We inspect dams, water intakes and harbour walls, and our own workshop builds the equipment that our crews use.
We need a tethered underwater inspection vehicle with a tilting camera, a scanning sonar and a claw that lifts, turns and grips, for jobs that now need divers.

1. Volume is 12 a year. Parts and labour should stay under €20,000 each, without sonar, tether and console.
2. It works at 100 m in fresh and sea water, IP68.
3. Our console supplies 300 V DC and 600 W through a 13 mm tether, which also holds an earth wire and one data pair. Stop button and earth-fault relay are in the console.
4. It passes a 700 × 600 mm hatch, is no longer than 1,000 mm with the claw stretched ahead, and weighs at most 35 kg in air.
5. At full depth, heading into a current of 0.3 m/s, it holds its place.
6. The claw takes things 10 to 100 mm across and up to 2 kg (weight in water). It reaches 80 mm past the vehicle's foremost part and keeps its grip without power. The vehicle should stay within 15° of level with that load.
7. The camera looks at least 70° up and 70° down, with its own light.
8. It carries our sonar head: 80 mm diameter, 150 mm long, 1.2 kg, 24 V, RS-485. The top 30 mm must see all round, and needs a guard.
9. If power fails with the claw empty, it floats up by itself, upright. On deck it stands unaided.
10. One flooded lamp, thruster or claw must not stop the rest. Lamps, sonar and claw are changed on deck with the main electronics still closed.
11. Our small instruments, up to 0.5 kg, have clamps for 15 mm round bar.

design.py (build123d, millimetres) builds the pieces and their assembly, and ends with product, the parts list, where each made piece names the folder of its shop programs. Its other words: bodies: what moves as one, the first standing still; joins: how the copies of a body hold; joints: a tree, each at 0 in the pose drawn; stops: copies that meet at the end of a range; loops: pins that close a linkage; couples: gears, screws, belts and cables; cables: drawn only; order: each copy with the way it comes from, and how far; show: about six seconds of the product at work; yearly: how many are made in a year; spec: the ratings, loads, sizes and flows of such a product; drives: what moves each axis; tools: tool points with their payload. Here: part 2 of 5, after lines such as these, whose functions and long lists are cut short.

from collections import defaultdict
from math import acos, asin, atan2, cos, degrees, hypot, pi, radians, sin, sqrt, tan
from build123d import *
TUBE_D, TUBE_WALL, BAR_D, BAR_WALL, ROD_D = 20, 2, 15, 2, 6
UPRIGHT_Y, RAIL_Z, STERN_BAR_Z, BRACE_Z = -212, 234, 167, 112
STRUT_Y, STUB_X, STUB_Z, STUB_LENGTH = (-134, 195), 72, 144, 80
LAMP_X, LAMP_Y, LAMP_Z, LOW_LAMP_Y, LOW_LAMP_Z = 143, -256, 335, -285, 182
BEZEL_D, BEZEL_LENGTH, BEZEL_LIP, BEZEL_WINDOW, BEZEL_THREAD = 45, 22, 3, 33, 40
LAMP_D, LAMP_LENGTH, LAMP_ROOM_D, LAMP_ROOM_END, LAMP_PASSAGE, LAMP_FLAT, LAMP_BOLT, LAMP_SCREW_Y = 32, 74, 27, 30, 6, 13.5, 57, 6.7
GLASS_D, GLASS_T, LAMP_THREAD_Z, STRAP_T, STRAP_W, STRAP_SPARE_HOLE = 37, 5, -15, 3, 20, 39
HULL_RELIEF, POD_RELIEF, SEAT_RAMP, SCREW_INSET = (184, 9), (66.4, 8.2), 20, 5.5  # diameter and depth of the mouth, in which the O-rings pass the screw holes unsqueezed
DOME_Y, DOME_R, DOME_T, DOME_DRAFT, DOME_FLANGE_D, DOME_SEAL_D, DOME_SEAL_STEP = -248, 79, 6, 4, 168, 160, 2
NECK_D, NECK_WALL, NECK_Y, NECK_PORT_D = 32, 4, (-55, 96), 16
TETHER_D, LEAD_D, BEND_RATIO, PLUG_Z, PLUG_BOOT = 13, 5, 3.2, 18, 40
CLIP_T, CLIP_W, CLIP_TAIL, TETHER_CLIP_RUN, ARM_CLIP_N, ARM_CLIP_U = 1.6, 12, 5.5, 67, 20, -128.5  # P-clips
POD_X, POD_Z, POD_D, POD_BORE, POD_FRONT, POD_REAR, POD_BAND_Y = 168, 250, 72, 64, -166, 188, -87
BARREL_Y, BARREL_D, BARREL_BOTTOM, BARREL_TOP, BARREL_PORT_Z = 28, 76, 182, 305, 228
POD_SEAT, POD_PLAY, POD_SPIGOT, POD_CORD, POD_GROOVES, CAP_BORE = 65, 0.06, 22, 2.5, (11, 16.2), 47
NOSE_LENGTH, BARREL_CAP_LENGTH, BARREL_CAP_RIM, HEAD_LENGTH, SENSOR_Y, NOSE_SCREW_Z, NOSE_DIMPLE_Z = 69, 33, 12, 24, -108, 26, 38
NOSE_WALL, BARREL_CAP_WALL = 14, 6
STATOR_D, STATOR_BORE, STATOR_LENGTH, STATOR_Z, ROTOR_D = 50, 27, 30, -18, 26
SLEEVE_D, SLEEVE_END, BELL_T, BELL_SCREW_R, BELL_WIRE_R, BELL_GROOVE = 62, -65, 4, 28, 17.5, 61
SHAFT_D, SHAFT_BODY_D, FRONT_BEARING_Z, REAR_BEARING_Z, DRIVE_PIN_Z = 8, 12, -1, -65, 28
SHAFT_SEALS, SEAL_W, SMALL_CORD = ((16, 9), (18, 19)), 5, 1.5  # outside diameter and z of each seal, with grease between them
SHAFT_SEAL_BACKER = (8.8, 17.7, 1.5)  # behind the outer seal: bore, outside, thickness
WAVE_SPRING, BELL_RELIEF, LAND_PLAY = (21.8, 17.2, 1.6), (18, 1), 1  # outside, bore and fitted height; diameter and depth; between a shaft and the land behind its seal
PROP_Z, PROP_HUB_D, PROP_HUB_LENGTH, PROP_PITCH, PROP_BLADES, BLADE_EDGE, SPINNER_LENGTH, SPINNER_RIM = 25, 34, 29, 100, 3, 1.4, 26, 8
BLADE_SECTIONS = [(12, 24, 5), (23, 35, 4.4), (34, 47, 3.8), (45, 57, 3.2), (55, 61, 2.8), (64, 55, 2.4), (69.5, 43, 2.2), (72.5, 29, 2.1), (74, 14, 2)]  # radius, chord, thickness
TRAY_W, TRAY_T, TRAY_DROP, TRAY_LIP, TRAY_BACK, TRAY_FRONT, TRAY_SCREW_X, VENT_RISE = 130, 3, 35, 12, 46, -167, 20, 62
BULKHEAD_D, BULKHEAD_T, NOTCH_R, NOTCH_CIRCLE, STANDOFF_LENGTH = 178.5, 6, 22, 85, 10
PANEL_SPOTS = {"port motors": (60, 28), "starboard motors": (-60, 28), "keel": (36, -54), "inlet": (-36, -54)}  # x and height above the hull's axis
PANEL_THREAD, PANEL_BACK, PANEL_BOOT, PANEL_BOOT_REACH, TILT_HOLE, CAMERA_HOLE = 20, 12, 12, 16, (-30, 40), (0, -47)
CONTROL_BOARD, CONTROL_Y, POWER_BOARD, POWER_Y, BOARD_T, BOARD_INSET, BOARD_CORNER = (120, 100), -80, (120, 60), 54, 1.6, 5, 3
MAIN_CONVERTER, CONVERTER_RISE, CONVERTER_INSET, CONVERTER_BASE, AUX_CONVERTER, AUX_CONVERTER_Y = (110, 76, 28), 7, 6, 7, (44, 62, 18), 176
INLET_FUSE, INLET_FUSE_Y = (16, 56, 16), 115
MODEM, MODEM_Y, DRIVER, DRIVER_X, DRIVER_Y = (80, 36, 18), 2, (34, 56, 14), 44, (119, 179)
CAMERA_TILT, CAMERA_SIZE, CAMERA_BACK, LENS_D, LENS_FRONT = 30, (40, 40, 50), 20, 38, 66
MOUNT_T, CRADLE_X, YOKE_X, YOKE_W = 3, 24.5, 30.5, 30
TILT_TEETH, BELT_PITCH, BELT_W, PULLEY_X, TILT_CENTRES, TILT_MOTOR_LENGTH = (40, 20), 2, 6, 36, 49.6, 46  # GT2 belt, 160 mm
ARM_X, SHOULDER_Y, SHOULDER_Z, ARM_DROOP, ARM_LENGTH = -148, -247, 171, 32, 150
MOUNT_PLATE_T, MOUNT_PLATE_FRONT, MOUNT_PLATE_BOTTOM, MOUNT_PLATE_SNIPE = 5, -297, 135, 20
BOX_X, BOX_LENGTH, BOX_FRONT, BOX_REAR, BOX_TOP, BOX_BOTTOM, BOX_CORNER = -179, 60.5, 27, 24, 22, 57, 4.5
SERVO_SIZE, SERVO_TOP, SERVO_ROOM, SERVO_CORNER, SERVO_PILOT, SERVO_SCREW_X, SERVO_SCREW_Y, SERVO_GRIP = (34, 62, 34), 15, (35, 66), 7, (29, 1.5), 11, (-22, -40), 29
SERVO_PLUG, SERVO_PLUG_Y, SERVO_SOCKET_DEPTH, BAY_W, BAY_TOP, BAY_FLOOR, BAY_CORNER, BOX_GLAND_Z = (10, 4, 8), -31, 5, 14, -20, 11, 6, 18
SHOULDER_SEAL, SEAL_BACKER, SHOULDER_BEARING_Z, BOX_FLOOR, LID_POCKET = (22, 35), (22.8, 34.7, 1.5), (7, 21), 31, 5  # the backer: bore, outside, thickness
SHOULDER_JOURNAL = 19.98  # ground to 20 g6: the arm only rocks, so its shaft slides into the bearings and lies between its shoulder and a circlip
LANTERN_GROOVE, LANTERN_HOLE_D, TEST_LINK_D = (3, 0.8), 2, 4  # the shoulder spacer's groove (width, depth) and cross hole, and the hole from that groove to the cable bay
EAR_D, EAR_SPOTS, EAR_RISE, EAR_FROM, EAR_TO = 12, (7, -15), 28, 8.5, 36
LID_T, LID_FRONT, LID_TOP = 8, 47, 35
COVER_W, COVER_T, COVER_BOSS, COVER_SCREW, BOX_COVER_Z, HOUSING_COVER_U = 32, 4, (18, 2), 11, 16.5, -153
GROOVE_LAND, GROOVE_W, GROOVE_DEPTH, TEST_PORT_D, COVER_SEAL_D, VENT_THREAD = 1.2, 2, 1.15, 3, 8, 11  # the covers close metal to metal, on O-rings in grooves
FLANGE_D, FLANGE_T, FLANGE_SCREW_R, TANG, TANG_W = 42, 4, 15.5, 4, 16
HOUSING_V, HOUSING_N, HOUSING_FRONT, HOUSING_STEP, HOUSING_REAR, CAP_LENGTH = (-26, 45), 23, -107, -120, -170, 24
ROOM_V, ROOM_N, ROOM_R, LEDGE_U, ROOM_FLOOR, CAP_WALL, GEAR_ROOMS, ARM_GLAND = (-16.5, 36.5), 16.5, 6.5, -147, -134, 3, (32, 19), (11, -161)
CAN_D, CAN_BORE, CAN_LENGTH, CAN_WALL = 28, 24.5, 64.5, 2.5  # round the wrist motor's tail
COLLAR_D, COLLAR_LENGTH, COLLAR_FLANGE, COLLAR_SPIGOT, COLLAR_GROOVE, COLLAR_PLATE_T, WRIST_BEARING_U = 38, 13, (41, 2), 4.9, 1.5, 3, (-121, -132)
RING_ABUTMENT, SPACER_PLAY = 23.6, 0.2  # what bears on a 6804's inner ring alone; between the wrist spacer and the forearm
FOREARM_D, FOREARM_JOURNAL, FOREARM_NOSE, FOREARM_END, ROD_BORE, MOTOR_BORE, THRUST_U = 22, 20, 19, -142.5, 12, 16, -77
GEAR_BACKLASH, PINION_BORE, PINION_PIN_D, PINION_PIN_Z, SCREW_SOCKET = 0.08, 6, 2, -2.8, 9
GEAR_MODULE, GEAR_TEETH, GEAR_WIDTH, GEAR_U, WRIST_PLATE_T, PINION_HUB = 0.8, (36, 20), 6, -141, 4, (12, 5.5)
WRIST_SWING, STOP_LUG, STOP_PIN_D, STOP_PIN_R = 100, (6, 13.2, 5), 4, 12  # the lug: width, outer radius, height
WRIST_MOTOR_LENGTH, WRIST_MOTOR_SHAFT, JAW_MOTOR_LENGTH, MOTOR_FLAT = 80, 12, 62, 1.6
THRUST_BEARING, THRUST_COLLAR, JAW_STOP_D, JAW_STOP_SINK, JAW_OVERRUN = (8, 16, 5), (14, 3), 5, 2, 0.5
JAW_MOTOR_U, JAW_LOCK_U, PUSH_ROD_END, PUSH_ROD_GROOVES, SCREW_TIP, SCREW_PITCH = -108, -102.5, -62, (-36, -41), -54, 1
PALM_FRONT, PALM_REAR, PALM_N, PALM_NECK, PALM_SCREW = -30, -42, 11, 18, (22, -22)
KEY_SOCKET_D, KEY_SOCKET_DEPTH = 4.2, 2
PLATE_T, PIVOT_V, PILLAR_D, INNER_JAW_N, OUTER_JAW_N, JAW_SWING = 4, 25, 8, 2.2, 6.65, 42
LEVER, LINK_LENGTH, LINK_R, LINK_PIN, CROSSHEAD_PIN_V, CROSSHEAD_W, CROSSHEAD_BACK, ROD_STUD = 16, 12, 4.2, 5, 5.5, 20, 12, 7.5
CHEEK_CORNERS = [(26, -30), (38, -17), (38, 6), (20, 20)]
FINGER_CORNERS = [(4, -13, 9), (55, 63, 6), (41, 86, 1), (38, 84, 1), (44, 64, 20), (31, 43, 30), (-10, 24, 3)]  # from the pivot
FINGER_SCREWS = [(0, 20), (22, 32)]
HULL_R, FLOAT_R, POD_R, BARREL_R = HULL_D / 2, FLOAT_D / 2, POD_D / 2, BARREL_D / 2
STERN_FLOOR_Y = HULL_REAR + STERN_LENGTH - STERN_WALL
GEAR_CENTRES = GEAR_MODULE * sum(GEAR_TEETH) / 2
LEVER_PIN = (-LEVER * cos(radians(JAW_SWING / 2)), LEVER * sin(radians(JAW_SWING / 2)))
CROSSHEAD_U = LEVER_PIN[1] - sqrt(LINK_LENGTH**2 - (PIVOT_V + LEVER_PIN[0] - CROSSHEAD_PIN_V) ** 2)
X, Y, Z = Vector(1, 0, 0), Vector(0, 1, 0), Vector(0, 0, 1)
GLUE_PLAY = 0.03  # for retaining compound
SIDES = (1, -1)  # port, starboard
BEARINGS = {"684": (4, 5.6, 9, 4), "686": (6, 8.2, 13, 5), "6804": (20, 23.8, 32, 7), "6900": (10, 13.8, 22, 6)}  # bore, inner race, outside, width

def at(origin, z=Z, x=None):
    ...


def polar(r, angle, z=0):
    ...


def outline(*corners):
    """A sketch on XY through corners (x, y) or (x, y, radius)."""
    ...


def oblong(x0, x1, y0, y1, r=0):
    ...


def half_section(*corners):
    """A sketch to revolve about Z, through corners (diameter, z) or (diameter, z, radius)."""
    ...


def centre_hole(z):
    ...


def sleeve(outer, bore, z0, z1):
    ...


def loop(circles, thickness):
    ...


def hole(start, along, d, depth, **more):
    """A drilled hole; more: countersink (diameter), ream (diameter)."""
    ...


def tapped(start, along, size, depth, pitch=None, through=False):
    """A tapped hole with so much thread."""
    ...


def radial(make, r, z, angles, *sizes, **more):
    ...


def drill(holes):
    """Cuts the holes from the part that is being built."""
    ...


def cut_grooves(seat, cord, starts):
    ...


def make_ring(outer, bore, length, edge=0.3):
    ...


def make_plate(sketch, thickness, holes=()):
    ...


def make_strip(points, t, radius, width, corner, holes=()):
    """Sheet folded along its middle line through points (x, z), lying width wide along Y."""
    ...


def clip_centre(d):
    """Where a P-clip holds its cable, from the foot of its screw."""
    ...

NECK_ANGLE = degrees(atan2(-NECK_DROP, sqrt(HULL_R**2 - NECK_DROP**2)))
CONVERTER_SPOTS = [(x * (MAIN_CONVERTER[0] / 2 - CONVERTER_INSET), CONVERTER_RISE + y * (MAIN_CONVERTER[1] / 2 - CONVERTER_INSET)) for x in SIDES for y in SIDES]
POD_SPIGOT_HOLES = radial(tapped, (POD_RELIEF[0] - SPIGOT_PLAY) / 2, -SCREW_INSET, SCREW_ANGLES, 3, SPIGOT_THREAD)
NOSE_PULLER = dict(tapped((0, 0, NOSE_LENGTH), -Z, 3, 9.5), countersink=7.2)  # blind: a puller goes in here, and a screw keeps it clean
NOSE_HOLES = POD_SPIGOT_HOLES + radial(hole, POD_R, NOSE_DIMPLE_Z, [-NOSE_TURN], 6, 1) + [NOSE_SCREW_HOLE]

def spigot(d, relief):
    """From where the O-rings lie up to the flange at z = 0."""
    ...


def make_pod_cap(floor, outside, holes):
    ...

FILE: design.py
def make_pod_nose():
    return make_pod_cap(NOSE_LENGTH - NOSE_WALL, [(POD_D, 0, -0.4), (POD_D, NOSE_LENGTH, POD_R - 4), (0, NOSE_LENGTH)], NOSE_HOLES + [NOSE_PULLER])


def make_barrel_cap():
    return make_pod_cap(BARREL_CAP_LENGTH - BARREL_CAP_WALL, [(BARREL_D, 0, -0.8), (BARREL_D, BARREL_CAP_RIM, -1.5), (POD_D, BARREL_CAP_RIM), (POD_D, BARREL_CAP_LENGTH, 15),
                                                              (0, BARREL_CAP_LENGTH)], POD_SPIGOT_HOLES)


# ================================================================ thruster cartridge, closed at both ends: z = 0 at the tube's end, the propeller toward +Z
BELL_SPOTS = [polar(BELL_SCREW_R, a) for a in (30, 150, 270)]
HEAD_HOLES = POD_SPIGOT_HOLES + [tapped(p + Z * SLEEVE_END, Z, 3, 7) for p in BELL_SPOTS]
JOURNAL_D, _, JOURNAL_SEAT, JOURNAL_W = BEARINGS["6900"]
BELL_BACK, BELL_FRONT = SLEEVE_END - BELL_T, REAR_BEARING_Z + JOURNAL_W
BELL_HOLES = [hole(p + Z * BELL_BACK, Z, 3.4, BELL_T + 1) for p in BELL_SPOTS] + [tapped((0, BELL_WIRE_R, BELL_BACK), Z, 10, BELL_FRONT - BELL_BACK, 1, True)]
TRACK_START = FRONT_BEARING_Z + JOURNAL_W  # the seals' track is a step smaller than the journal, so the bearing passes it freely
SPRING_FLOOR = TRACK_START + WAVE_SPRING[2]
SHAFT_BACKER = dict(sketch=loop([(0, 0, SHAFT_SEAL_BACKER[0] / 2)], (SHAFT_SEAL_BACKER[1] - SHAFT_SEAL_BACKER[0]) / 2), thickness=SHAFT_SEAL_BACKER[2])
SHAFT_BACKER_Z = SHAFT_SEALS[1][1] - SHAFT_SEAL_BACKER[2]
SHAFT_HOLES = [hole((SHAFT_D / 2, 0, DRIVE_PIN_Z), -X, 2.8, SHAFT_D + 2, ream=3)]
SPINNER_Z = PROP_Z + PROP_HUB_LENGTH
SHAFT_TIP = SPINNER_Z + 13
SPINNER_HOLES = [tapped((0, 0, 0), Z, 6, 15), tapped((PROP_HUB_D / 2 - 3, 0, 4.5), -X, 3, 11, through=True)]


def make_thruster_head():
    land, ((inner_d, inner_z), (outer_d, _)) = POD_SEAT - POD_PLAY, SHAFT_SEALS
    with BuildPart() as part:
        revolve(half_section((STATOR_D, SLEEVE_END, -0.7), (SLEEVE_D, SLEEVE_END, -0.4), (SLEEVE_D, -POD_SPIGOT - 2), (land, -POD_SPIGOT + 0.5), *spigot(land, POD_RELIEF), (POD_D, 0, -0.4),
                             (POD_D, 6, 8), (PROP_HUB_D + 2, HEAD_LENGTH), (outer_d, HEAD_LENGTH, -0.5), (outer_d, SHAFT_BACKER_Z), (inner_d, SHAFT_BACKER_Z, -0.3), (inner_d, inner_z),  # two lip seals, and the outer one's backer
                             (SHAFT_D + LAND_PLAY, inner_z), (SHAFT_D + LAND_PLAY, SPRING_FLOOR), (JOURNAL_SEAT, SPRING_FLOOR), (JOURNAL_SEAT, FRONT_BEARING_Z, -0.5),  # 6900 bearing, sliding on its wave spring
                             (STATOR_D - 5, FRONT_BEARING_Z, 1), (STATOR_D - 5, STATOR_Z), (STATOR_D, STATOR_Z)), Axis.Z)
        cut_grooves(POD_SEAT, POD_CORD, POD_GROOVES)
        drill(HEAD_HOLES)
    return part.part


def make_shaft_seal_backer():
    """It lies on the step of the head's bore and bears the water's load on the outer lip seal, clear of the shaft."""
    return make_plate(**SHAFT_BACKER)


def make_end_bell():
    """With its O-ring and a sealed socket it keeps a flooded thruster from flooding the hull.

    Sea pressure and ahead thrust, 90 N, go from the shaft's rear shoulder through the bearing into its step, which touches the outer ring only.
    """
    pilot, relief, floor = STATOR_D - 0.03, BELL_RELIEF[0], REAR_BEARING_Z - BELL_RELIEF[1]
    with BuildPart() as part:
        revolve(half_section((0, BELL_BACK), (SLEEVE_D, BELL_BACK, -0.5), (SLEEVE_D, SLEEVE_END), (pilot, SLEEVE_END), (pilot, BELL_FRONT, -0.5),
                             (JOURNAL_SEAT, BELL_FRONT, -0.5), (JOURNAL_SEAT, REAR_BEARING_Z), (relief, REAR_BEARING_Z), (relief, floor), (0, floor)), Axis.Z)  # 6900 bearing
        cut_grooves(STATOR_D, SMALL_CORD, [BELL_GROOVE])
        drill(BELL_HOLES)
    return part.part


def make_propeller_shaft(track_d=SHAFT_D):
    with BuildPart() as part:
        revolve(half_section((0, REAR_BEARING_Z), (JOURNAL_D, REAR_BEARING_Z, -0.5), (JOURNAL_D, BELL_FRONT), (SHAFT_BODY_D, BELL_FRONT, -0.3),
                             (SHAFT_BODY_D, FRONT_BEARING_Z, -0.3), (JOURNAL_D, FRONT_BEARING_Z), (JOURNAL_D, TRACK_START, -0.4), (track_d, TRACK_START), (track_d, SPINNER_Z - 3, -0.6), (6, SPINNER_Z - 3),
                             (6, SHAFT_TIP, -0.7), *centre_hole(SHAFT_TIP)), Axis.Z)
        drill(SHAFT_HOLES)
    return part.part


def make_propeller(hand):
    """Three broad blades of constant pitch; hand 1 is right-handed."""
    sections = []
    for radius, chord, thickness in BLADE_SECTIONS:
        plane = Plane((radius, 0, PROP_HUB_LENGTH / 2), x_dir=(0, 2 * pi * radius, hand * PROP_PITCH), z_dir=X)
        c, e = (chord - BLADE_EDGE) / 2, BLADE_EDGE / 2
        arcs = [[(way * x, way * y) for x, y in arc] for way in SIDES for arc in ([(c, e), (0, thickness / 2), (-c, e)], [(-c, e), (-c - 0.9 * e, 0), (-c, -e)])]
        sections.append(Wire([Edge.make_three_point_arc(*map(plane.from_local_coords, arc)) for arc in arcs]))
    blade = Solid.make_loft(sections)
    with BuildPart() as part:
        revolve(half_section((0, 0), (PROP_HUB_D, 0, -0.5), (PROP_HUB_D - 6, PROP_HUB_LENGTH), (0, PROP_HUB_LENGTH)), Axis.Z)
        with PolarLocations(0, PROP_BLADES):
            add(blade)
        Hole(SHAFT_D / 2 + 0.15)
        extrude(oblong(-10.5, 10.5, -1.65, 1.65), DRIVE_PIN_Z + 1.5 - PROP_Z, mode=Mode.SUBTRACT)  # takes the drive pin
    return part.part


def make_right_hand_propeller():
    return make_propeller(1)


def make_left_hand_propeller():
    return make_propeller(-1)


def make_spinner():
    with BuildPart() as part:
        revolve(half_section((0, 0), (PROP_HUB_D - 6, 0), (PROP_HUB_D - 6, SPINNER_RIM), (15, SPINNER_LENGTH, 8), (0, SPINNER_LENGTH)), Axis.Z)
        drill(SPINNER_HOLES)
    return part.part


# ================================================================ lamps: z = 0 at the bezel's face, the light toward +Z
LAMP_FRONT, LAMP_FLAT_LENGTH = -BEZEL_LIP - GLASS_T, LAMP_LENGTH - LAMP_BOLT + 14
BEZEL_HOLES = radial(hole, BEZEL_D / 2, -9.5, range(0, 360, 45), 5, 4)
LAMP_HOLES = [tapped((LAMP_FLAT, 0, -LAMP_BOLT), -X, 5, 6.5)] + [tapped((LAMP_FLAT, side * LAMP_SCREW_Y, -LAMP_BOLT), -X, 2, 4) for side in SIDES]
STRAP_HOLES = [(0, 5.5), (LAMP_SCREW_Y, 2.4), (-LAMP_SCREW_Y, 2.4)]  # y, diameter; the two small screws keep the lamp's aim
LAMP_REACH = hypot(POD_X - LAMP_X, LAMP_Z - POD_Z)
LAMP_ARM_R, LAMP_FOOT_R = LAMP_REACH - LAMP_FLAT - STRAP_T / 2, POD_R + STRAP_T / 2
LAMP_BRACKET = dict(points=[(-12, LAMP_ARM_R), (32, LAMP_ARM_R), (32 + LAMP_ARM_R - LAMP_FOOT_R, LAMP_FOOT_R), (POD_BAND_Y + 12 - LAMP_Y - LAMP_BOLT, LAMP_FOOT_R)],
                    t=STRAP_T, radius=4, width=STRAP_W, corner=4, holes=[hole((0, y, LAMP_ARM_R + STRAP_T / 2), -Z, d, STRAP_T + 1) for y, d in STRAP_HOLES])
STRAP_PITCH = STRUT_Y[0] - LOW_LAMP_Y - LAMP_BOLT
LAMP_STRAP = dict(sketch=oblong(-12, STRAP_PITCH + 12, -STRAP_W / 2, STRAP_W / 2, 4), thickness=STRAP_T,
                  holes=[hole((x, 0, STRAP_T), -Z, 5.5, STRAP_T + 1) for x in (STRAP_SPARE_HOLE, STRAP_PITCH)] + [hole((0, y, STRAP_T), -Z, d, STRAP_T + 1) for y, d in STRAP_HOLES])


def make_lamp_body():
    seal = LAMP_ROOM_D + 4
    with BuildPart() as part:
        revolve(half_section((LAMP_ROOM_D, LAMP_FRONT, -0.3), (seal, LAMP_FRONT), (seal, LAMP_FRONT - 1.6), (GLASS_D, LAMP_FRONT - 1.6), (GLASS_D, LAMP_THREAD_Z),
                             (BEZEL_THREAD, LAMP_THREAD_Z, -0.7), (BEZEL_THREAD, -BEZEL_LENGTH - 1, -0.7), (LAMP_D, -BEZEL_LENGTH - 1), (LAMP_D, -LAMP_LENGTH, -1),
                             (10, -LAMP_LENGTH), (10, 10 - LAMP_LENGTH), (9, 10 - LAMP_LENGTH), (9, 12 - LAMP_LENGTH),
                             (LAMP_PASSAGE, 12.9 - LAMP_LENGTH), (LAMP_PASSAGE, -LAMP_ROOM_END), (LAMP_ROOM_D, -LAMP_ROOM_END)), Axis.Z)
        extrude(Plane.XY.offset(-LAMP_LENGTH) * oblong(LAMP_FLAT, LAMP_D, -LAMP_D, LAMP_D), LAMP_FLAT_LENGTH, mode=Mode.SUBTRACT)
        drill(LAMP_HOLES)
    return part.part


def make_lamp_bezel():
    with BuildPart() as part:
        revolve(half_section((BEZEL_WINDOW + 4, 0), (BEZEL_D, 0, -1), (BEZEL_D, -BEZEL_LENGTH, -1), (BEZEL_THREAD, -BEZEL_LENGTH), (BEZEL_THREAD, LAMP_THREAD_Z + 1), (BEZEL_THREAD - 1, LAMP_THREAD_Z + 1),
                             (BEZEL_THREAD - 1, -6.5), (GLASS_D + 0.4, -5.5), (GLASS_D + 0.4, -BEZEL_LIP), (BEZEL_WINDOW, -BEZEL_LIP), (BEZEL_WINDOW, -2)), Axis.Z)
        drill(BEZEL_HOLES)
    return part.part


def make_lamp_bracket():
    return make_strip(**LAMP_BRACKET)


def make_lamp_strap():
    return make_plate(**LAMP_STRAP)


# ================================================================ rack and camera
def board_spots(size):
    return [(x * (size[0] / 2 - BOARD_INSET), y * (size[1] / 2 - BOARD_INSET)) for x in SIDES for y in SIDES]


def module_spots(size):
    return [(way * (size[0] / 2 - 6), way * (size[1] / 2 - 6)) for way in SIDES]


STANDOFF_SPOTS = [(x, y + middle) for size, middle in ((CONTROL_BOARD, CONTROL_Y), (POWER_BOARD, POWER_Y)) for x, y in board_spots(size)]
# The main converter is clamped to the stern cap, with the tray's tall end between them and heat-sink compound on both faces; the other warm units lie next to that end.
MODULES = [("Tether modem", MODEM, 0, MODEM_Y), ("Auxiliary converter", AUX_CONVERTER, 0, AUX_CONVERTER_Y), ("Inlet fuse", INLET_FUSE, 0, INLET_FUSE_Y),
           *[("Thruster driver", DRIVER, side * DRIVER_X, y) for side in SIDES for y in DRIVER_Y]]  # name, size, x, y
TRAY_WINDOWS = {"keel": (36, -143), "camera": (0, -143), "inlet": (-17.5, 96)}  # each has a grommet
EARTH_SPOT = (-8, -23)
TRAY_ENDS = (TRAY_FRONT + TRAY_T / 2, STERN_FLOOR_Y - TRAY_T / 2)
TRAY_MID = -TRAY_DROP - TRAY_T / 2
TRAY = dict(points=[(TRAY_ENDS[0], TRAY_LIP), (TRAY_ENDS[0], TRAY_MID), (TRAY_ENDS[1], TRAY_MID), (TRAY_ENDS[1], TRAY_BACK)], t=TRAY_T, radius=4, width=TRAY_W, corner=6,
            holes=[hole((y, -x, -TRAY_DROP), -Z, 4.2, TRAY_T + 1) for x, y in STANDOFF_SPOTS]
            + [hole((y + b, -x - a, -TRAY_DROP), -Z, 3.4, TRAY_T + 1) for _, size, x, y in MODULES for a, b in module_spots(size)]
            + [hole((EARTH_SPOT[1], -EARTH_SPOT[0], -TRAY_DROP), -Z, 4.5, TRAY_T + 1)]
            + [hole((y, -x, -TRAY_DROP), -Z, NECK_PORT_D, TRAY_T + 1) for x, y in TRAY_WINDOWS.values()]
            + [hole((TRAY_FRONT, x * TRAY_SCREW_X, 0), X, 4.5, TRAY_T + 1) for x in SIDES]
            + [hole((STERN_FLOOR_Y, x, z), -X, 4.5, TRAY_T + 1) for x, z in CONVERTER_SPOTS])
with BuildSketch() as BULKHEAD_OUTLINE:  # the notches slide over the leads from the keel and the necks, which are plugged in from the bow
    Circle(BULKHEAD_D / 2)
    with Locations(*[polar(NOTCH_CIRCLE, a) for a in (NECK_ANGLE, 180 - NECK_ANGLE, 270)]):
        Circle(NOTCH_R, mode=Mode.SUBTRACT)
BULKHEAD = dict(sketch=BULKHEAD_OUTLINE.face(), thickness=BULKHEAD_T, holes=[hole((x * TRAY_SCREW_X, 0, BULKHEAD_T), -Z, 4.5, BULKHEAD_T + 1) for x in SIDES]
                + [hole((*spot, BULKHEAD_T), -Z, 12, BULKHEAD_T + 1) for spot in (TILT_HOLE, CAMERA_HOLE)]
                + [tapped((*spot, BULKHEAD_T), -Z, PANEL_THREAD, BULKHEAD_T, 1, True) for spot in PANEL_SPOTS.values()])
YOKE_DEPTH = TRAY_FRONT - BULKHEAD_T - DOME_Y - MOUNT_T / 2
TILT_SCREW_R = 7.5
YOKE = dict(points=[(-YOKE_X, -YOKE_W / 2), (-YOKE_X, YOKE_DEPTH), (YOKE_X, YOKE_DEPTH), (YOKE_X, -YOKE_W / 2)], t=MOUNT_T, radius=4.5, width=YOKE_W, corner=0,
            holes=[hole((x * (YOKE_X + MOUNT_T / 2), 0, 0), -X * x, 12.7, MOUNT_T + 1, ream=13 + GLUE_PLAY) for x in SIDES]  # 686 bearings
            + [hole((YOKE_X + MOUNT_T / 2, y, TILT_CENTRES), -X, d, MOUNT_T + 1) for y, d in ((0, 7.6), (-TILT_SCREW_R, 2.6), (TILT_SCREW_R, 2.6))]  # the play sets the belt
            + [hole((-YOKE_X - MOUNT_T / 2, 0, TILT_CENTRES), X, 21, MOUNT_T + 1)]
            + [hole((x * TRAY_SCREW_X, 0, YOKE_DEPTH + MOUNT_T / 2), -Z, 4.5, MOUNT_T + 1) for x in SIDES])
CRADLE_FLOOR = -(CAMERA_SIZE[1] + MOUNT_T) / 2
CAMERA_SCREW_X = 10
CAMERA_CRADLE = dict(points=[(-CRADLE_X, 12), (-CRADLE_X, CRADLE_FLOOR), (CRADLE_X, CRADLE_FLOOR), (CRADLE_X, 12)], t=MOUNT_T, radius=3, width=26, corner=10,
                     holes=[hole((x * (CRADLE_X + MOUNT_T / 2), 0, 0), -X * x, 5.8, MOUNT_T + 1, ream=5.98) for x in SIDES]
                     + [hole((x * CAMERA_SCREW_X, 0, CRADLE_FLOOR - MOUNT_T / 2), Z, 3.4, MOUNT_T + 1) for x in SIDES])


def make_tray():
    return make_strip(**TRAY)


def make_bulkhead():
    return make_plate(**BULKHEAD)


def make_camera_yoke():
    return make_strip(**YOKE)


def make_camera_cradle():
    return make_strip(**CAMERA_CRADLE)


def make_board(size):
    with BuildPart() as part:
        with BuildSketch():
            RectangleRounded(*size, BOARD_CORNER)
            with Locations(*board_spots(size)):
                Circle(1.6, mode=Mode.SUBTRACT)
        extrude(amount=BOARD_T)
    return part.part


def make_control_board():
    return make_board(CONTROL_BOARD)


def make_power_board():
    return make_board(POWER_BOARD)


# ================================================================ shoulder: x forward and y up from the shoulder's axis, z outboard
def around(room, by=0):
    """The rounded oblong that lies so far outside a room (x0, x1, y0, y1, corner)."""
    x0, x1, y0, y1, r = room
    return oblong(x0 - by, x1 + by, y0 - by, y1 + by, r + by)


def cut_face_groove(room, face):
    """An O-ring's groove round a room, in a plane that looks out of the part. Its inner wall bears the ring against the water."""
    ring = Face(around(room, GROOVE_LAND + GROOVE_W).outer_wire(), [around(room, GROOVE_LAND).outer_wire()])
    extrude(face * ring, GROOVE_DEPTH, dir=-face.z_dir, mode=Mode.SUBTRACT)


def cover_holes(place, wall):
    """Under a cover: its four screws, and the port through which the room is tested for leaks."""
    inward = place.position - (place * Pos(Z)).position
    return [tapped((place * Pos(x, y)).position, inward, 3, 5) for x, y in COVER_SPOTS] + [hole(place.position, inward, TEST_PORT_D, wall + 1)]


BOX_ROOM = (-SERVO_ROOM[0] / 2, SERVO_ROOM[0] / 2, SERVO_TOP + 0.5 - SERVO_ROOM[1], SERVO_TOP + 0.5, SERVO_CORNER)
BOX_OUTLINE = oblong(-BOX_REAR, BOX_FRONT, -BOX_BOTTOM, BOX_TOP, BOX_CORNER)
BOX_SCREW_SPOTS = [(x, y) for x in (BOX_FRONT - BOX_CORNER, BOX_CORNER - BOX_REAR) for y in (BOX_CORNER - BOX_BOTTOM, BOX_TOP - BOX_CORNER)]
EAR_R, EAR_TOP = EAR_D / 2, EAR_RISE + EAR_D / 2
BOX_EARS = outline((-BOX_REAR, -BOX_BOTTOM, BOX_CORNER), (BOX_FRONT, -BOX_BOTTOM, BOX_CORNER), (BOX_FRONT, BOX_TOP, BOX_CORNER),
                   (EAR_SPOTS[0] + EAR_R, BOX_TOP, 4.5), (EAR_SPOTS[0] + EAR_R, EAR_TOP, EAR_R), (EAR_SPOTS[0] - EAR_R, EAR_TOP, EAR_R), (EAR_SPOTS[0] - EAR_R, BOX_TOP, 4.5),
                   (EAR_SPOTS[1] + EAR_R, BOX_TOP, 4.5), (EAR_SPOTS[1] + EAR_R, EAR_TOP, EAR_R), (-BOX_REAR, EAR_TOP, EAR_R))
RING_BORE, _, RING_SEAT, RING_W = BEARINGS["6804"]  # two in the shoulder, two in the wrist
SHOULDER_BORES = [(SHOULDER_SEAL[1], SEAL_W + SEAL_BACKER[2]), (RING_SEAT + GLUE_PLAY, SHOULDER_BEARING_Z[1] + RING_W), (SERVO_PILOT[0], BOX_FLOOR)]  # lip seal and its backer, bearings, the servo's pilot: diameter, depth
COVER_OUTLINE = oblong(-COVER_W / 2, COVER_W / 2, -COVER_W / 2, COVER_W / 2, BOX_CORNER)
COVER_SPOTS = [(x * COVER_SCREW, y * COVER_SCREW) for x in SIDES for y in SIDES]
COVER_HOLES = [hole((x, y, COVER_T), -Z, 3.4, COVER_T + 1) for x, y in COVER_SPOTS]
COVER_ROOM = tuple(way * (COVER_SEAL_D / 2 - GROOVE_LAND) for way in (-1, 1, -1, 1, 1))
BOX_COVER = at((BOX_FRONT, 0, BOX_COVER_Z), X, -Z)
CABLE_BAY = oblong(-BAY_W / 2, BAY_W / 2, BOX_ROOM[2], BAY_TOP, BAY_CORNER)  # sunk in the floor under the servo, between its screws
BOX_GLAND = Vector(0, -BOX_BOTTOM, BOX_GLAND_Z)
BACKER = dict(sketch=loop([(0, 0, SEAL_BACKER[0] / 2)], (SEAL_BACKER[1] - SEAL_BACKER[0]) / 2), thickness=SEAL_BACKER[2])
SERVO_SPOTS = [(side * SERVO_SCREW_X, y) for side in SIDES for y in SERVO_SCREW_Y]
LID_THREADS = [tapped((x, y, BOX_LENGTH), -Z, 3, 9.5) for x, y in BOX_SCREW_SPOTS]
SERVO_THREADS = [tapped((x, y, BOX_FLOOR), -Z, 4, 7.2) for x, y in SERVO_SPOTS]
EAR_HOLES = [hole((x, EAR_RISE, EAR_FROM), Z, 5.5, EAR_TO - EAR_FROM + 1) for x in EAR_SPOTS]
TEST_LINK = hole(BOX_GLAND, Y, TEST_LINK_D, BOX_BOTTOM - RING_SEAT / 2 + 1)  # through the gland's hole and across the bay, into the bore between the bearings
BOX_SIDE_HOLES = cover_holes(BOX_COVER, BOX_FRONT - RING_SEAT / 2) + [tapped(BOX_GLAND, Y, 10, BOX_BOTTOM + BOX_ROOM[2], 1, True), TEST_LINK]
LANTERN_D, LANTERN_BORE, LANTERN_LENGTH = RING_SEAT - 0.1, 28, SHOULDER_BEARING_Z[1] - SHOULDER_BEARING_Z[0] - RING_W
LANTERN_ROOT = LANTERN_D - 2 * LANTERN_GROOVE[1]
LANTERN_HOLES = radial(hole, LANTERN_ROOT / 2, LANTERN_LENGTH / 2, [90], LANTERN_HOLE_D, (LANTERN_ROOT - LANTERN_BORE) / 2 + 1)
LID_BOLT_SPOTS = [(LID_FRONT - 9, 14), (LID_FRONT - 9, -21)]
LID = dict(sketch=outline((LID_FRONT, LID_TOP, 4), (LID_FRONT, -30, 4), (BOX_FRONT + 2, -BOX_BOTTOM - 1, 4), (-BOX_REAR - 0.5, -BOX_BOTTOM - 1, BOX_CORNER), (-BOX_REAR - 0.5, LID_TOP, 4)), thickness=LID_T,
           holes=[hole((x, y, LID_T), -Z, 3.4, LID_T + 1, countersink=7.2) for x, y in BOX_SCREW_SPOTS]
           + [hole((x, EAR_RISE, LID_T), -Z, 5.5, LID_T + 1) for x in EAR_SPOTS] + [tapped((x, y, LID_T), -Z, 6, LID_T, through=True) for x, y in LID_BOLT_SPOTS])

PLATE_FRONT, PLATE_REAR, PLATE_TOP = SHOULDER_Y - MOUNT_PLATE_FRONT, SHOULDER_Y - UPRIGHT_Y + TUBE_D / 2, RAIL_Z - TUBE_D / 2 - SHOULDER_Z
MOUNT_PLATE = dict(sketch=outline((PLATE_FRONT, PLATE_TOP), (PLATE_FRONT, MOUNT_PLATE_BOTTOM - SHOULDER_Z, 8),
                                  (PLATE_REAR, MOUNT_PLATE_BOTTOM - SHOULDER_Z), (PLATE_REAR, PLATE_TOP, -MOUNT_PLATE_SNIPE)), thickness=MOUNT_PLATE_T,
                   holes=[hole((x, y, MOUNT_PLATE_T), -Z, d, MOUNT_PLATE_T + 1) for x, y, d in [(x, EAR_RISE, 5.5) for x in EAR_SPOTS] + [(*p, 6.6) for p in LID_BOLT_SPOTS]])
EAR_SPACER_LENGTH = BOX_LENGTH - EAR_TO
FLANGE_SPOTS = [polar(FLANGE_SCREW_R, a) for a in (45, 135, 225, 315)]
SHOULDER_SHAFT_HOLES = [hole(p + Z * FLANGE_T, -Z, 3.4, FLANGE_T + 1, countersink=7.2) for p in FLANGE_SPOTS]
SHOULDER_GAP = ARM_X + HOUSING_V[0] - BOX_X
CIRCLIP_Z, SHOULDER_SHAFT_END, FLANGE_PILOT, TANG_SLOT_DEPTH = SHOULDER_GAP + SHOULDER_BORES[1][1], SHOULDER_GAP + BOX_FLOOR - 0.2, 8, TANG + 0.2


def make_shoulder_box():
    with BuildPart() as part:
        extrude(BOX_OUTLINE, BOX_LENGTH)
        extrude(Plane.XY.offset(EAR_FROM) * BOX_EARS, EAR_TO - EAR_FROM)
        extrude(Plane.XY.offset(BOX_FLOOR) * around(BOX_ROOM), BOX_LENGTH - BOX_FLOOR, mode=Mode.SUBTRACT)
        extrude(Plane.XY.offset(BAY_FLOOR) * CABLE_BAY, BOX_FLOOR - BAY_FLOOR, mode=Mode.SUBTRACT)
        cut_face_groove(BOX_ROOM, Plane.XY.offset(BOX_LENGTH))
        for d, depth in SHOULDER_BORES:
            Cylinder(d / 2, depth, align=(Align.CENTER, Align.CENTER, Align.MIN), mode=Mode.SUBTRACT)
        Cone(SHOULDER_BORES[0][0] / 2 + 0.4, SHOULDER_BORES[0][0] / 2, 0.4, align=(Align.CENTER, Align.CENTER, Align.MIN), mode=Mode.SUBTRACT)
        drill(LID_THREADS + SERVO_THREADS + EAR_HOLES + BOX_SIDE_HOLES)
    return part.part


def make_shoulder_lid():
    with BuildPart() as part:
        extrude(LID["sketch"], LID_T)
        extrude(around(BOX_ROOM), LID_POCKET, mode=Mode.SUBTRACT)
        drill(LID["holes"])
    return part.part


def make_port_cover():
    with BuildPart() as part:
        extrude(COVER_OUTLINE, COVER_T)
        Cylinder(COVER_BOSS[0] / 2, COVER_T + COVER_BOSS[1], align=(Align.CENTER, Align.CENTER, Align.MIN))
        cut_face_groove(COVER_ROOM, -Plane.XY)
        drill(COVER_HOLES)
    return part.part


def make_mount_plate():
    return make_plate(**MOUNT_PLATE)


def make_ear_spacer():
    return make_ring(10, 5.5, EAR_SPACER_LENGTH)


def make_seal_backer():
    """It lies on the step of the box's bore and bears the water's load on the lip seal, clear of the shaft and of the bearing."""
    return make_plate(**BACKER)


def make_shoulder_spacer():
    """A lantern ring: however it is turned, its groove joins the test port to the servo's room, and its cross hole to the lip seal."""
    land = (LANTERN_LENGTH - LANTERN_GROOVE[0]) / 2
    with BuildPart() as part:
        revolve(half_section((LANTERN_BORE, 0), (LANTERN_D, 0, -0.3), (LANTERN_D, LANTERN_LENGTH, -0.3), (LANTERN_BORE, LANTERN_LENGTH)), Axis.Z)
        revolve(sleeve(LANTERN_D + 2, LANTERN_ROOT, land, LANTERN_LENGTH - land), Axis.Z, mode=Mode.SUBTRACT)
        drill(LANTERN_HOLES)
    return part.part


def make_shoulder_shaft(track_d=SHOULDER_SEAL[0], journal_d=SHOULDER_JOURNAL):
    journal = SHOULDER_GAP + SHOULDER_BEARING_Z[0]
    with BuildPart() as part:
        revolve(half_section((0, -3), (FLANGE_PILOT - 0.03, -3, -0.5), (FLANGE_PILOT - 0.03, 0), (FLANGE_D, 0, -0.3), (FLANGE_D, FLANGE_T, -0.3), (track_d, FLANGE_T), (track_d, journal, -0.4),
                             (journal_d, journal), (journal_d, SHOULDER_SHAFT_END, -0.4), (0, SHOULDER_SHAFT_END)), Axis.Z)
        revolve(sleeve(RING_BORE + 1, RING_BORE - 1, CIRCLIP_Z, CIRCLIP_Z + 1.3), Axis.Z, mode=Mode.SUBTRACT)  # DIN 471 circlip
        with BuildSketch(Plane.XY.offset(SHOULDER_SHAFT_END)):
            SlotOverall(TANG_W, TANG)
        extrude(amount=-TANG_SLOT_DEPTH, mode=Mode.SUBTRACT)
        drill(SHOULDER_SHAFT_HOLES)
    return part.part


# ================================================================ arm: x across (v), y up (n), z forward (u)
HOUSING_CORNER = BOX_CORNER
HOUSING_OUTLINE = oblong(*HOUSING_V, -HOUSING_N, HOUSING_N, HOUSING_CORNER)
HOUSING_NOSE = oblong(HOUSING_V[0], HOUSING_N, -HOUSING_N, HOUSING_N, HOUSING_CORNER)
ARM_ROOM = (*ROOM_V, -ROOM_N, ROOM_N, ROOM_R)
CAP_SPOTS = [(v, n * (HOUSING_N - HOUSING_CORNER)) for v in (HOUSING_V[0] + HOUSING_CORNER, HOUSING_V[1] - HOUSING_CORNER) for n in SIDES]
COLLAR_SPOTS = [(v * (HOUSING_N - HOUSING_CORNER), n * (HOUSING_N - HOUSING_CORNER)) for v in SIDES for n in SIDES]
LEDGE_SPOTS = [(ROOM_V[1] - 5, n * (ROOM_N - 5)) for n in SIDES]
WRIST_SCREW_R, WRIST_PLATE_U, COLLAR_U = 8.5, LEDGE_U - WRIST_PLATE_T, HOUSING_FRONT - COLLAR_FLANGE[1]
WRIST_BORES = [(COLLAR_FLANGE[0] + 0.2, COLLAR_FLANGE[1]), (RING_SEAT, HOUSING_FRONT - WRIST_BEARING_U[1]), (28, HOUSING_FRONT - ROOM_FLOOR)]  # the collar's flange, two bearings, their shoulder: diameter, depth
STUB_D, STUB_COLLAR, STUB_SEAT, STUB_W = BEARINGS["684"]  # carries the pinion's far end
STUB_SEAT_DEPTH = STUB_W + 0.3
HOUSING_COVER = at((HOUSING_V[1], 0, HOUSING_COVER_U), X, Z)
ARM_GLAND_SEAT = Vector(ARM_GLAND[0], -HOUSING_N, ARM_GLAND[1])
ARM_CLIP = at((HOUSING_V[1], ARM_CLIP_N - clip_centre(LEAD_D).X, ARM_CLIP_U), X, Y)
CAP_THREADS = [tapped((v, n, HOUSING_REAR), Z, 3, 7) for v, n in CAP_SPOTS]
COLLAR_THREADS = [tapped((v, n, HOUSING_FRONT), -Z, 3, 6) for v, n in COLLAR_SPOTS]
LEDGE_THREADS = [tapped((v, n, LEDGE_U), Z, 3, 5) for v, n in LEDGE_SPOTS]
HOUSING_SIDE_HOLES = ([tapped((HOUSING_V[0], p.Y, p.X - ARM_LENGTH), X, 3, 5.5) for p in FLANGE_SPOTS] + [hole((HOUSING_V[0], 0, -ARM_LENGTH), X, FLANGE_PILOT - 0.2, 5, ream=FLANGE_PILOT)]
                      + cover_holes(HOUSING_COVER, HOUSING_V[1] - ROOM_V[1]) + [tapped(ARM_GLAND_SEAT, Y, 10, HOUSING_N - ROOM_N, 1, True), tapped(ARM_CLIP.position, -X, 4, 9.6)])
ARM_CAP_HOLES = [hole((v, n, 0), -Z, 3.4, CAP_LENGTH + 1) for v, n in CAP_SPOTS]
COLLAR_PLATE = dict(sketch=HOUSING_NOSE, thickness=COLLAR_PLATE_T, holes=[hole((v, n, COLLAR_PLATE_T), -Z, d, COLLAR_PLATE_T + 1) for v, n, d in [(*p, 3.4) for p in COLLAR_SPOTS] + [(0, 0, COLLAR_D + 0.4)]])
STOP_ANGLE = 180 - WRIST_SWING - degrees(asin((STOP_LUG[0] + STOP_PIN_D) / 2 / STOP_PIN_R))
STOP_SPOTS = [polar(STOP_PIN_R, side * STOP_ANGLE) for side in SIDES]
STOP_LUG_OUTLINE = oblong(-STOP_LUG[1] - 1, 1 - FOREARM_JOURNAL / 2, -STOP_LUG[0] / 2, STOP_LUG[0] / 2)
WRIST_PLATE_OUTLINE, WRIST_PILOT, TAIL_HOLE = around(ARM_ROOM, -0.04), 10, MOTOR_BORE + 1  # the room's walls locate the plate, and so the mesh
WRIST_MOTOR_HOLES = [hole((GEAR_CENTRES, n * WRIST_SCREW_R, WRIST_PLATE_T), -Z, 2.4, WRIST_PLATE_T + 1, countersink=4.7) for n in SIDES]
WRIST_PLATE_HOLES = (WRIST_MOTOR_HOLES + [hole((v, n, WRIST_PLATE_T), -Z, 3.4, WRIST_PLATE_T + 1) for v, n in LEDGE_SPOTS]
                     + [hole(p + Z * WRIST_PLATE_T, -Z, STOP_PIN_D - 0.2, WRIST_PLATE_T + 2, ream=STOP_PIN_D - 0.02) for p in STOP_SPOTS])
FOREARM_HOLES = [tapped((0, n * FOREARM_D / 2, u), Y * -n, 3, 4, through=True) for n, u in ((1, JAW_MOTOR_U - 3), (1, JAW_LOCK_U), (-1, JAW_LOCK_U))]
PINION_HOLES = [hole((0, PINION_HUB[0] / 2, PINION_PIN_Z), -Y, PINION_PIN_D - 0.15, PINION_HUB[0] + 2, ream=PINION_PIN_D)]  # the cross pin shears at 90 MPa when the wrist stalls
PINION_SOCKET = WRIST_PLATE_U + WRIST_MOTOR_SHAFT + 1.2 - GEAR_U
SCREW_END, SCREW_BODY_D, SCREW_COLLAR = JAW_MOTOR_U + 2, THRUST_BEARING[0] - 0.02, (THRUST_U - THRUST_BEARING[2] - THRUST_COLLAR[1], THRUST_U - THRUST_BEARING[2])
JAW_SCREW_HOLES = [tapped((0, SCREW_BODY_D / 2, JAW_LOCK_U), -Y, 3, 2.3, through=True)]
MOTOR_SPACER_HOLES = [hole((0, MOTOR_BORE / 2, JAW_LOCK_U - JAW_MOTOR_U), -Y, 3.1, MOTOR_BORE + 1)]
PUSH_ROD_FRONT = CROSSHEAD_U - CROSSHEAD_BACK
PUSH_ROD_THREAD = 22
PALM_HALF = [(PALM_NECK, PALM_REAR, 1), (PALM_NECK, PALM_REAR + 11.5, 4.2), (29, -28, 3), (29, -16, 3), (14.5, -16, 2), (14.5, PALM_FRONT, 4.2)]
PALM_OUTLINE = outline(*[(side * v, u, r) for side in SIDES for v, u, r in PALM_HALF[::side]])
PALM_SET_U = PALM_REAR + 4.5
PALM_HOLES = ([hole((0, PALM_REAR, PALM_N), Y, FOREARM_NOSE - 0.25, PALM_FRONT - PALM_REAR + 2, ream=FOREARM_NOSE)]
              + [tapped((side * PALM_NECK, PALM_SET_U, PALM_N), -X * side, 4, PALM_NECK - FOREARM_NOSE / 2 + 0.5, through=True) for side in SIDES]
              + [tapped((side * PALM_SCREW[0], PALM_SCREW[1], z), Z * way, 4, 8) for side in SIDES for z, way in ((0, 1), (2 * PALM_N, -1))])
CHEEK_SPOTS = [(side * v, u) for side in SIDES for v, u in (PALM_SCREW, (PIVOT_V, 0))]
CHEEK = dict(sketch=outline(*[(side * v, u, 9) for side in SIDES for v, u in CHEEK_CORNERS[::side]]), thickness=PLATE_T,
             holes=[hole((v, u, PLATE_T), -Z, 4.5, PLATE_T + 1, countersink=9.1) for v, u in CHEEK_SPOTS])
FINGER_OUTLINE = outline(*FINGER_CORNERS, (-9, 13, 4), (LEVER_PIN[0] - 5.5, LEVER_PIN[1] + 4.5, 4), (LEVER_PIN[0] - 5, LEVER_PIN[1] - 3, 4))
FINGER_BORES = [hole((0, 0, PLATE_T), -Z, PILLAR_D - 0.2, PLATE_T + 2, ream=PILLAR_D), hole((*LEVER_PIN, PLATE_T), -Z, LINK_PIN - 0.2, PLATE_T + 2, ream=LINK_PIN - 0.02)]
PORT_FINGER = dict(sketch=FINGER_OUTLINE, thickness=PLATE_T, holes=FINGER_BORES + [hole((v, u, 0), Z, 4.5, PLATE_T + 1, countersink=9.4) for v, u in FINGER_SCREWS])
STARBOARD_FINGER = dict(PORT_FINGER, holes=FINGER_BORES + [hole((v, u, PLATE_T), -Z, 4.5, PLATE_T + 1, countersink=9.4) for v, u in FINGER_SCREWS])
LOWER_FINGER = dict(PORT_FINGER, holes=FINGER_BORES + [tapped((v, u, PLATE_T), -Z, 4, PLATE_T, through=True) for v, u in FINGER_SCREWS])
LINK = dict(sketch=oblong(-LINK_R, LINK_LENGTH + LINK_R, -LINK_R, LINK_R, LINK_R), thickness=PLATE_T,
            holes=[hole((x, 0, PLATE_T), -Z, LINK_PIN - 0.1, PLATE_T + 2, ream=LINK_PIN + 0.05) for x in (0, LINK_LENGTH)])
CROSSHEAD_N, CROSSHEAD_NOSE, CROSSHEAD_SLOT = PALM_N - 0.2, 4, (PLATE_T + 0.4, LINK_R + 0.4)
JAW_STOP_U, JAW_STOP_SEAT = CROSSHEAD_U + CROSSHEAD_NOSE + JAW_OVERRUN + JAW_STOP_D / 2, (JAW_STOP_D + 0.05, JAW_STOP_SINK + 0.1)
CROSSHEAD_OUTLINE = oblong(-CROSSHEAD_W / 2, CROSSHEAD_W / 2, -CROSSHEAD_N, CROSSHEAD_N, 1)
CROSSHEAD_HOLES = [hole((side * CROSSHEAD_PIN_V, CROSSHEAD_N, 0), -Y, LINK_PIN - 0.2, 2 * CROSSHEAD_N + 2, ream=LINK_PIN - 0.02) for side in SIDES] + [
    tapped((0, 0, -CROSSHEAD_BACK), Z, 6, CROSSHEAD_BACK - CROSSHEAD_SLOT[1], through=True)]


def make_arm_housing():
    with BuildPart() as part:
        extrude(Plane.XY.offset(HOUSING_REAR) * HOUSING_OUTLINE, HOUSING_STEP - HOUSING_REAR)
        extrude(Plane.XY.offset(HOUSING_STEP) * HOUSING_NOSE, HOUSING_FRONT - HOUSING_STEP)
        extrude(Plane.XY.offset(HOUSING_REAR) * around(ARM_ROOM), LEDGE_U - HOUSING_REAR, mode=Mode.SUBTRACT)
        for v, d, end in ((0, GEAR_ROOMS[0], ROOM_FLOOR), (GEAR_CENTRES, GEAR_ROOMS[1], ROOM_FLOOR), (GEAR_CENTRES, STUB_SEAT, ROOM_FLOOR + STUB_SEAT_DEPTH)):
            with Locations((v, 0, LEDGE_U)):
                Cylinder(d / 2, end - LEDGE_U, align=(Align.CENTER, Align.CENTER, Align.MIN), mode=Mode.SUBTRACT)
        cut_face_groove(ARM_ROOM, Plane((0, 0, HOUSING_REAR), x_dir=X, z_dir=-Z))
        with Locations((0, 0, HOUSING_FRONT)):
            for d, depth in WRIST_BORES:
                Cylinder(d / 2, depth, align=(Align.CENTER, Align.CENTER, Align.MAX), mode=Mode.SUBTRACT)
        with Locations((0, 0, COLLAR_U)):
            Cone(RING_SEAT / 2, RING_SEAT / 2 + 0.6, 0.6, align=(Align.CENTER, Align.CENTER, Align.MAX), mode=Mode.SUBTRACT)
        drill(CAP_THREADS + COLLAR_THREADS + LEDGE_THREADS + HOUSING_SIDE_HOLES)
    return part.part


def make_arm_cap():
    with BuildPart() as part:
        extrude(HOUSING_OUTLINE, -CAP_LENGTH)
        with Locations((GEAR_CENTRES, 0)):
            Cylinder(CAN_D / 2, CAN_LENGTH, align=(Align.CENTER, Align.CENTER, Align.MAX))
            Cylinder(CAN_BORE / 2, CAN_LENGTH - CAN_WALL, align=(Align.CENTER, Align.CENTER, Align.MAX), mode=Mode.SUBTRACT)
        extrude(around(ARM_ROOM), CAP_WALL - CAP_LENGTH, mode=Mode.SUBTRACT)
        drill(ARM_CAP_HOLES)
    return part.part


def make_wrist_plate():
    with BuildPart() as part:
        extrude(WRIST_PLATE_OUTLINE, WRIST_PLATE_T)
        Hole(TAIL_HOLE / 2)
        with Locations((GEAR_CENTRES, 0)):
            Hole(WRIST_PILOT / 2)
        drill(WRIST_PLATE_HOLES)
    return part.part


def make_wrist_collar():
    pilot, (flange_d, flange_t), seal_z = RING_SEAT - 0.04, COLLAR_FLANGE, COLLAR_LENGTH - 7
    with BuildPart() as part:
        revolve(half_section((27, -COLLAR_SPIGOT), (pilot, -COLLAR_SPIGOT, -0.4), (pilot, 0), (flange_d, 0, -0.3), (flange_d, flange_t), (COLLAR_D, flange_t), (COLLAR_D, COLLAR_LENGTH, -0.5),
                             (30, COLLAR_LENGTH, -0.5), (30, seal_z), (FOREARM_D + LAND_PLAY, seal_z), (FOREARM_D + LAND_PLAY, seal_z - 2), (27, seal_z - 2)), Axis.Z)  # lip seal 22 x 30 x 7, on a land that backs it
        revolve(sleeve(COLLAR_D + 2, COLLAR_D - 3, seal_z, COLLAR_LENGTH - 3), Axis.Z, mode=Mode.SUBTRACT)
        cut_grooves(RING_SEAT, SMALL_CORD, [COLLAR_GROOVE])
    return part.part


def make_collar_plate():
    return make_plate(**COLLAR_PLATE)


def make_wrist_spacer():
    """It lies on the forearm between the two inner rings, so the rear bearing is pressed home against it and no ball takes the force."""
    bore, length = FOREARM_JOURNAL + SPACER_PLAY, WRIST_BEARING_U[0] - WRIST_BEARING_U[1] - RING_W
    with BuildPart() as part:
        revolve(half_section((bore, 0, -0.3), (RING_ABUTMENT, 0, -0.2), (RING_ABUTMENT, length, -0.2), (bore, length, -0.3)), Axis.Z)
    return part.part


def make_forearm(track_d=FOREARM_D):
    nose, shoulder, bore = FOREARM_NOSE - 0.03, WRIST_BEARING_U[0] + RING_W, MOTOR_BORE + GLUE_PLAY
    with BuildPart() as part:
        revolve(half_section((ROD_BORE, PALM_FRONT, -0.6), (nose, PALM_FRONT, -0.4), (nose, PALM_REAR), (track_d, PALM_REAR, -0.5), (track_d, shoulder, -0.4), (FOREARM_JOURNAL, shoulder),
                             (FOREARM_JOURNAL, GEAR_U), (FOREARM_JOURNAL - 0.6, FOREARM_END), (bore, FOREARM_END, -0.4), (bore, THRUST_U), (ROD_BORE, THRUST_U)), Axis.Z)
        with Locations(*[at((side * FOREARM_NOSE / 2, 0, PALM_SET_U), X * side) for side in SIDES]):  # the tips of the palm's screws key in here
            Cylinder(KEY_SOCKET_D / 2, 2 * KEY_SOCKET_DEPTH, mode=Mode.SUBTRACT)
        drill(FOREARM_HOLES)
    return part.part


def gear_sketch(teeth):
    """Involute teeth of 20 degrees, with a tooth on +X."""
    pitch_r = GEAR_MODULE * teeth / 2
    base, root, tip = pitch_r * cos(radians(20)), pitch_r - 1.25 * GEAR_MODULE, pitch_r + GEAR_MODULE
    involute = lambda r: tan(acos(min(base / r, 1))) - acos(min(base / r, 1))
    half = lambda r: degrees((pi * GEAR_MODULE / 2 - GEAR_BACKLASH) / 2 / pitch_r + involute(pitch_r) - involute(r))
    radii, edges = (root, pitch_r - 0.1 * GEAR_MODULE, tip), []
    for middle in (360 * k / teeth for k in range(teeth)):
        rising, falling = ([polar(r, middle + way * half(r)) for r in radii[::-way]] for way in (-1, 1))
        edges += [Edge.make_three_point_arc(*rising), Edge.make_three_point_arc(rising[-1], polar(tip, middle), falling[0]), Edge.make_three_point_arc(*falling),
                  Edge.make_three_point_arc(falling[-1], polar(root, middle + 180 / teeth), polar(root, middle + 360 / teeth - half(root)))]
    return Face(Wire(edges))


def make_wrist_gear():
    """The lug on its back meets a pin at each end of the wrist's swing."""
    hub = WRIST_BEARING_U[1] - GEAR_U
    with BuildPart() as part:
        extrude(gear_sketch(GEAR_TEETH[0]), GEAR_WIDTH, dir=Z)
        Cylinder(RING_ABUTMENT / 2, hub, align=(Align.CENTER, Align.CENTER, Align.MIN))
        with BuildSketch():
            add(STOP_LUG_OUTLINE)
            Circle(STOP_LUG[1], mode=Mode.INTERSECT)
        extrude(amount=-STOP_LUG[2])
        Hole((FOREARM_JOURNAL - 0.05) / 2)
    return part.part


def make_wrist_pinion():
    stub = ROOM_FLOOR - GEAR_U
    with BuildPart() as part:
        extrude(gear_sketch(GEAR_TEETH[1]), GEAR_WIDTH, dir=Z)
        revolve(half_section((0, -PINION_HUB[1]), (PINION_HUB[0], -PINION_HUB[1]), (PINION_HUB[0], GEAR_WIDTH), (STUB_COLLAR, GEAR_WIDTH), (STUB_COLLAR, stub),
                             (STUB_D, stub), (STUB_D, stub + STUB_W, -0.3), (0, stub + STUB_W)), Axis.Z)
        drill([hole(Z * -PINION_HUB[1], Z, PINION_BORE, PINION_HUB[1] + PINION_SOCKET), *PINION_HOLES])
    return part.part


def make_jaw_screw():
    """Its collar lies between two thrust ball bearings."""
    with BuildPart() as part:
        revolve(half_section((4, SCREW_END), (SCREW_BODY_D, SCREW_END, -0.3), (SCREW_BODY_D, SCREW_COLLAR[0]), (THRUST_COLLAR[0], SCREW_COLLAR[0], -0.2), (THRUST_COLLAR[0], SCREW_COLLAR[1], -0.2),
                             (SCREW_BODY_D, SCREW_COLLAR[1]), (SCREW_BODY_D, THRUST_U, -0.4), (6, THRUST_U), (6, SCREW_TIP, -0.7),
                             (0, SCREW_TIP), (0, SCREW_END + SCREW_SOCKET + 1.2), (4, SCREW_END + SCREW_SOCKET)), Axis.Z)
        drill(JAW_SCREW_HOLES)
    return part.part


def make_motor_spacer():
    """Two screws in its cross hole take the thrust of opening, and of the water on the rod."""
    length = SCREW_COLLAR[0] - THRUST_BEARING[2] - JAW_MOTOR_U
    with BuildPart() as part:
        revolve(half_section((11, 0), (MOTOR_BORE - 0.1, 0, -0.3), (MOTOR_BORE - 0.1, length, -0.3), (11, length)), Axis.Z)
        drill(MOTOR_SPACER_HOLES)
    return part.part


def make_push_rod():
    d = ROD_BORE - 0.05
    with BuildPart() as part:
        revolve(half_section((0, PUSH_ROD_END), (d, PUSH_ROD_END, -0.6), (d, PUSH_ROD_FRONT, -0.4), (6, PUSH_ROD_FRONT), (6, PUSH_ROD_FRONT + ROD_STUD, -0.7), (0, PUSH_ROD_FRONT + ROD_STUD)), Axis.Z)
        cut_grooves(ROD_BORE, 1.5, [-u for u in PUSH_ROD_GROOVES])
        drill([tapped((0, 0, PUSH_ROD_END), Z, 6, PUSH_ROD_THREAD)])
    return part.part


def make_crosshead():
    with BuildPart() as part:
        extrude(Plane.XY.offset(-CROSSHEAD_BACK) * CROSSHEAD_OUTLINE, CROSSHEAD_BACK + CROSSHEAD_NOSE)
        Box(CROSSHEAD_W + 2, CROSSHEAD_SLOT[0], 2 * CROSSHEAD_SLOT[1], mode=Mode.SUBTRACT)
        drill(CROSSHEAD_HOLES)
    return part.part


def make_palm():
    return make_plate(PALM_OUTLINE, 2 * PALM_N, PALM_HOLES)


def make_cheek():
    with BuildPart() as part:
        extrude(CHEEK["sketch"], PLATE_T, dir=Z)
        with Locations((0, JAW_STOP_U)):  # for the pin that stops the crosshead
            Cylinder(JAW_STOP_SEAT[0] / 2, JAW_STOP_SEAT[1], align=(Align.CENTER, Align.CENTER, Align.MIN), mode=Mode.SUBTRACT)
        drill(CHEEK["holes"])
    return part.part


def make_port_finger():
    return make_plate(**PORT_FINGER)


def make_starboard_finger():
    return make_plate(**STARBOARD_FINGER)


def make_lower_finger():
    return make_plate(**LOWER_FINGER)


def make_jaw_link():
    return make_plate(**LINK)


def make_pillar(d, length):
    """A round spacer, tapped M4 right through."""
    return make_ring(d, 4, length, 0.4)


def make_jaw_pillar():
    return make_pillar(PILLAR_D - 0.05, 2 * PALM_N)


def make_short_jaw_spacer():
    return make_ring(8, 4.2, 2 * INNER_JAW_N)


def make_long_jaw_spacer():
    return make_pillar(8, 2 * OUTER_JAW_N)


def make_jaw_washer():
    return make_ring(13, PILLAR_D + 0.1, PALM_N - INNER_JAW_N - PLATE_T - 0.2)
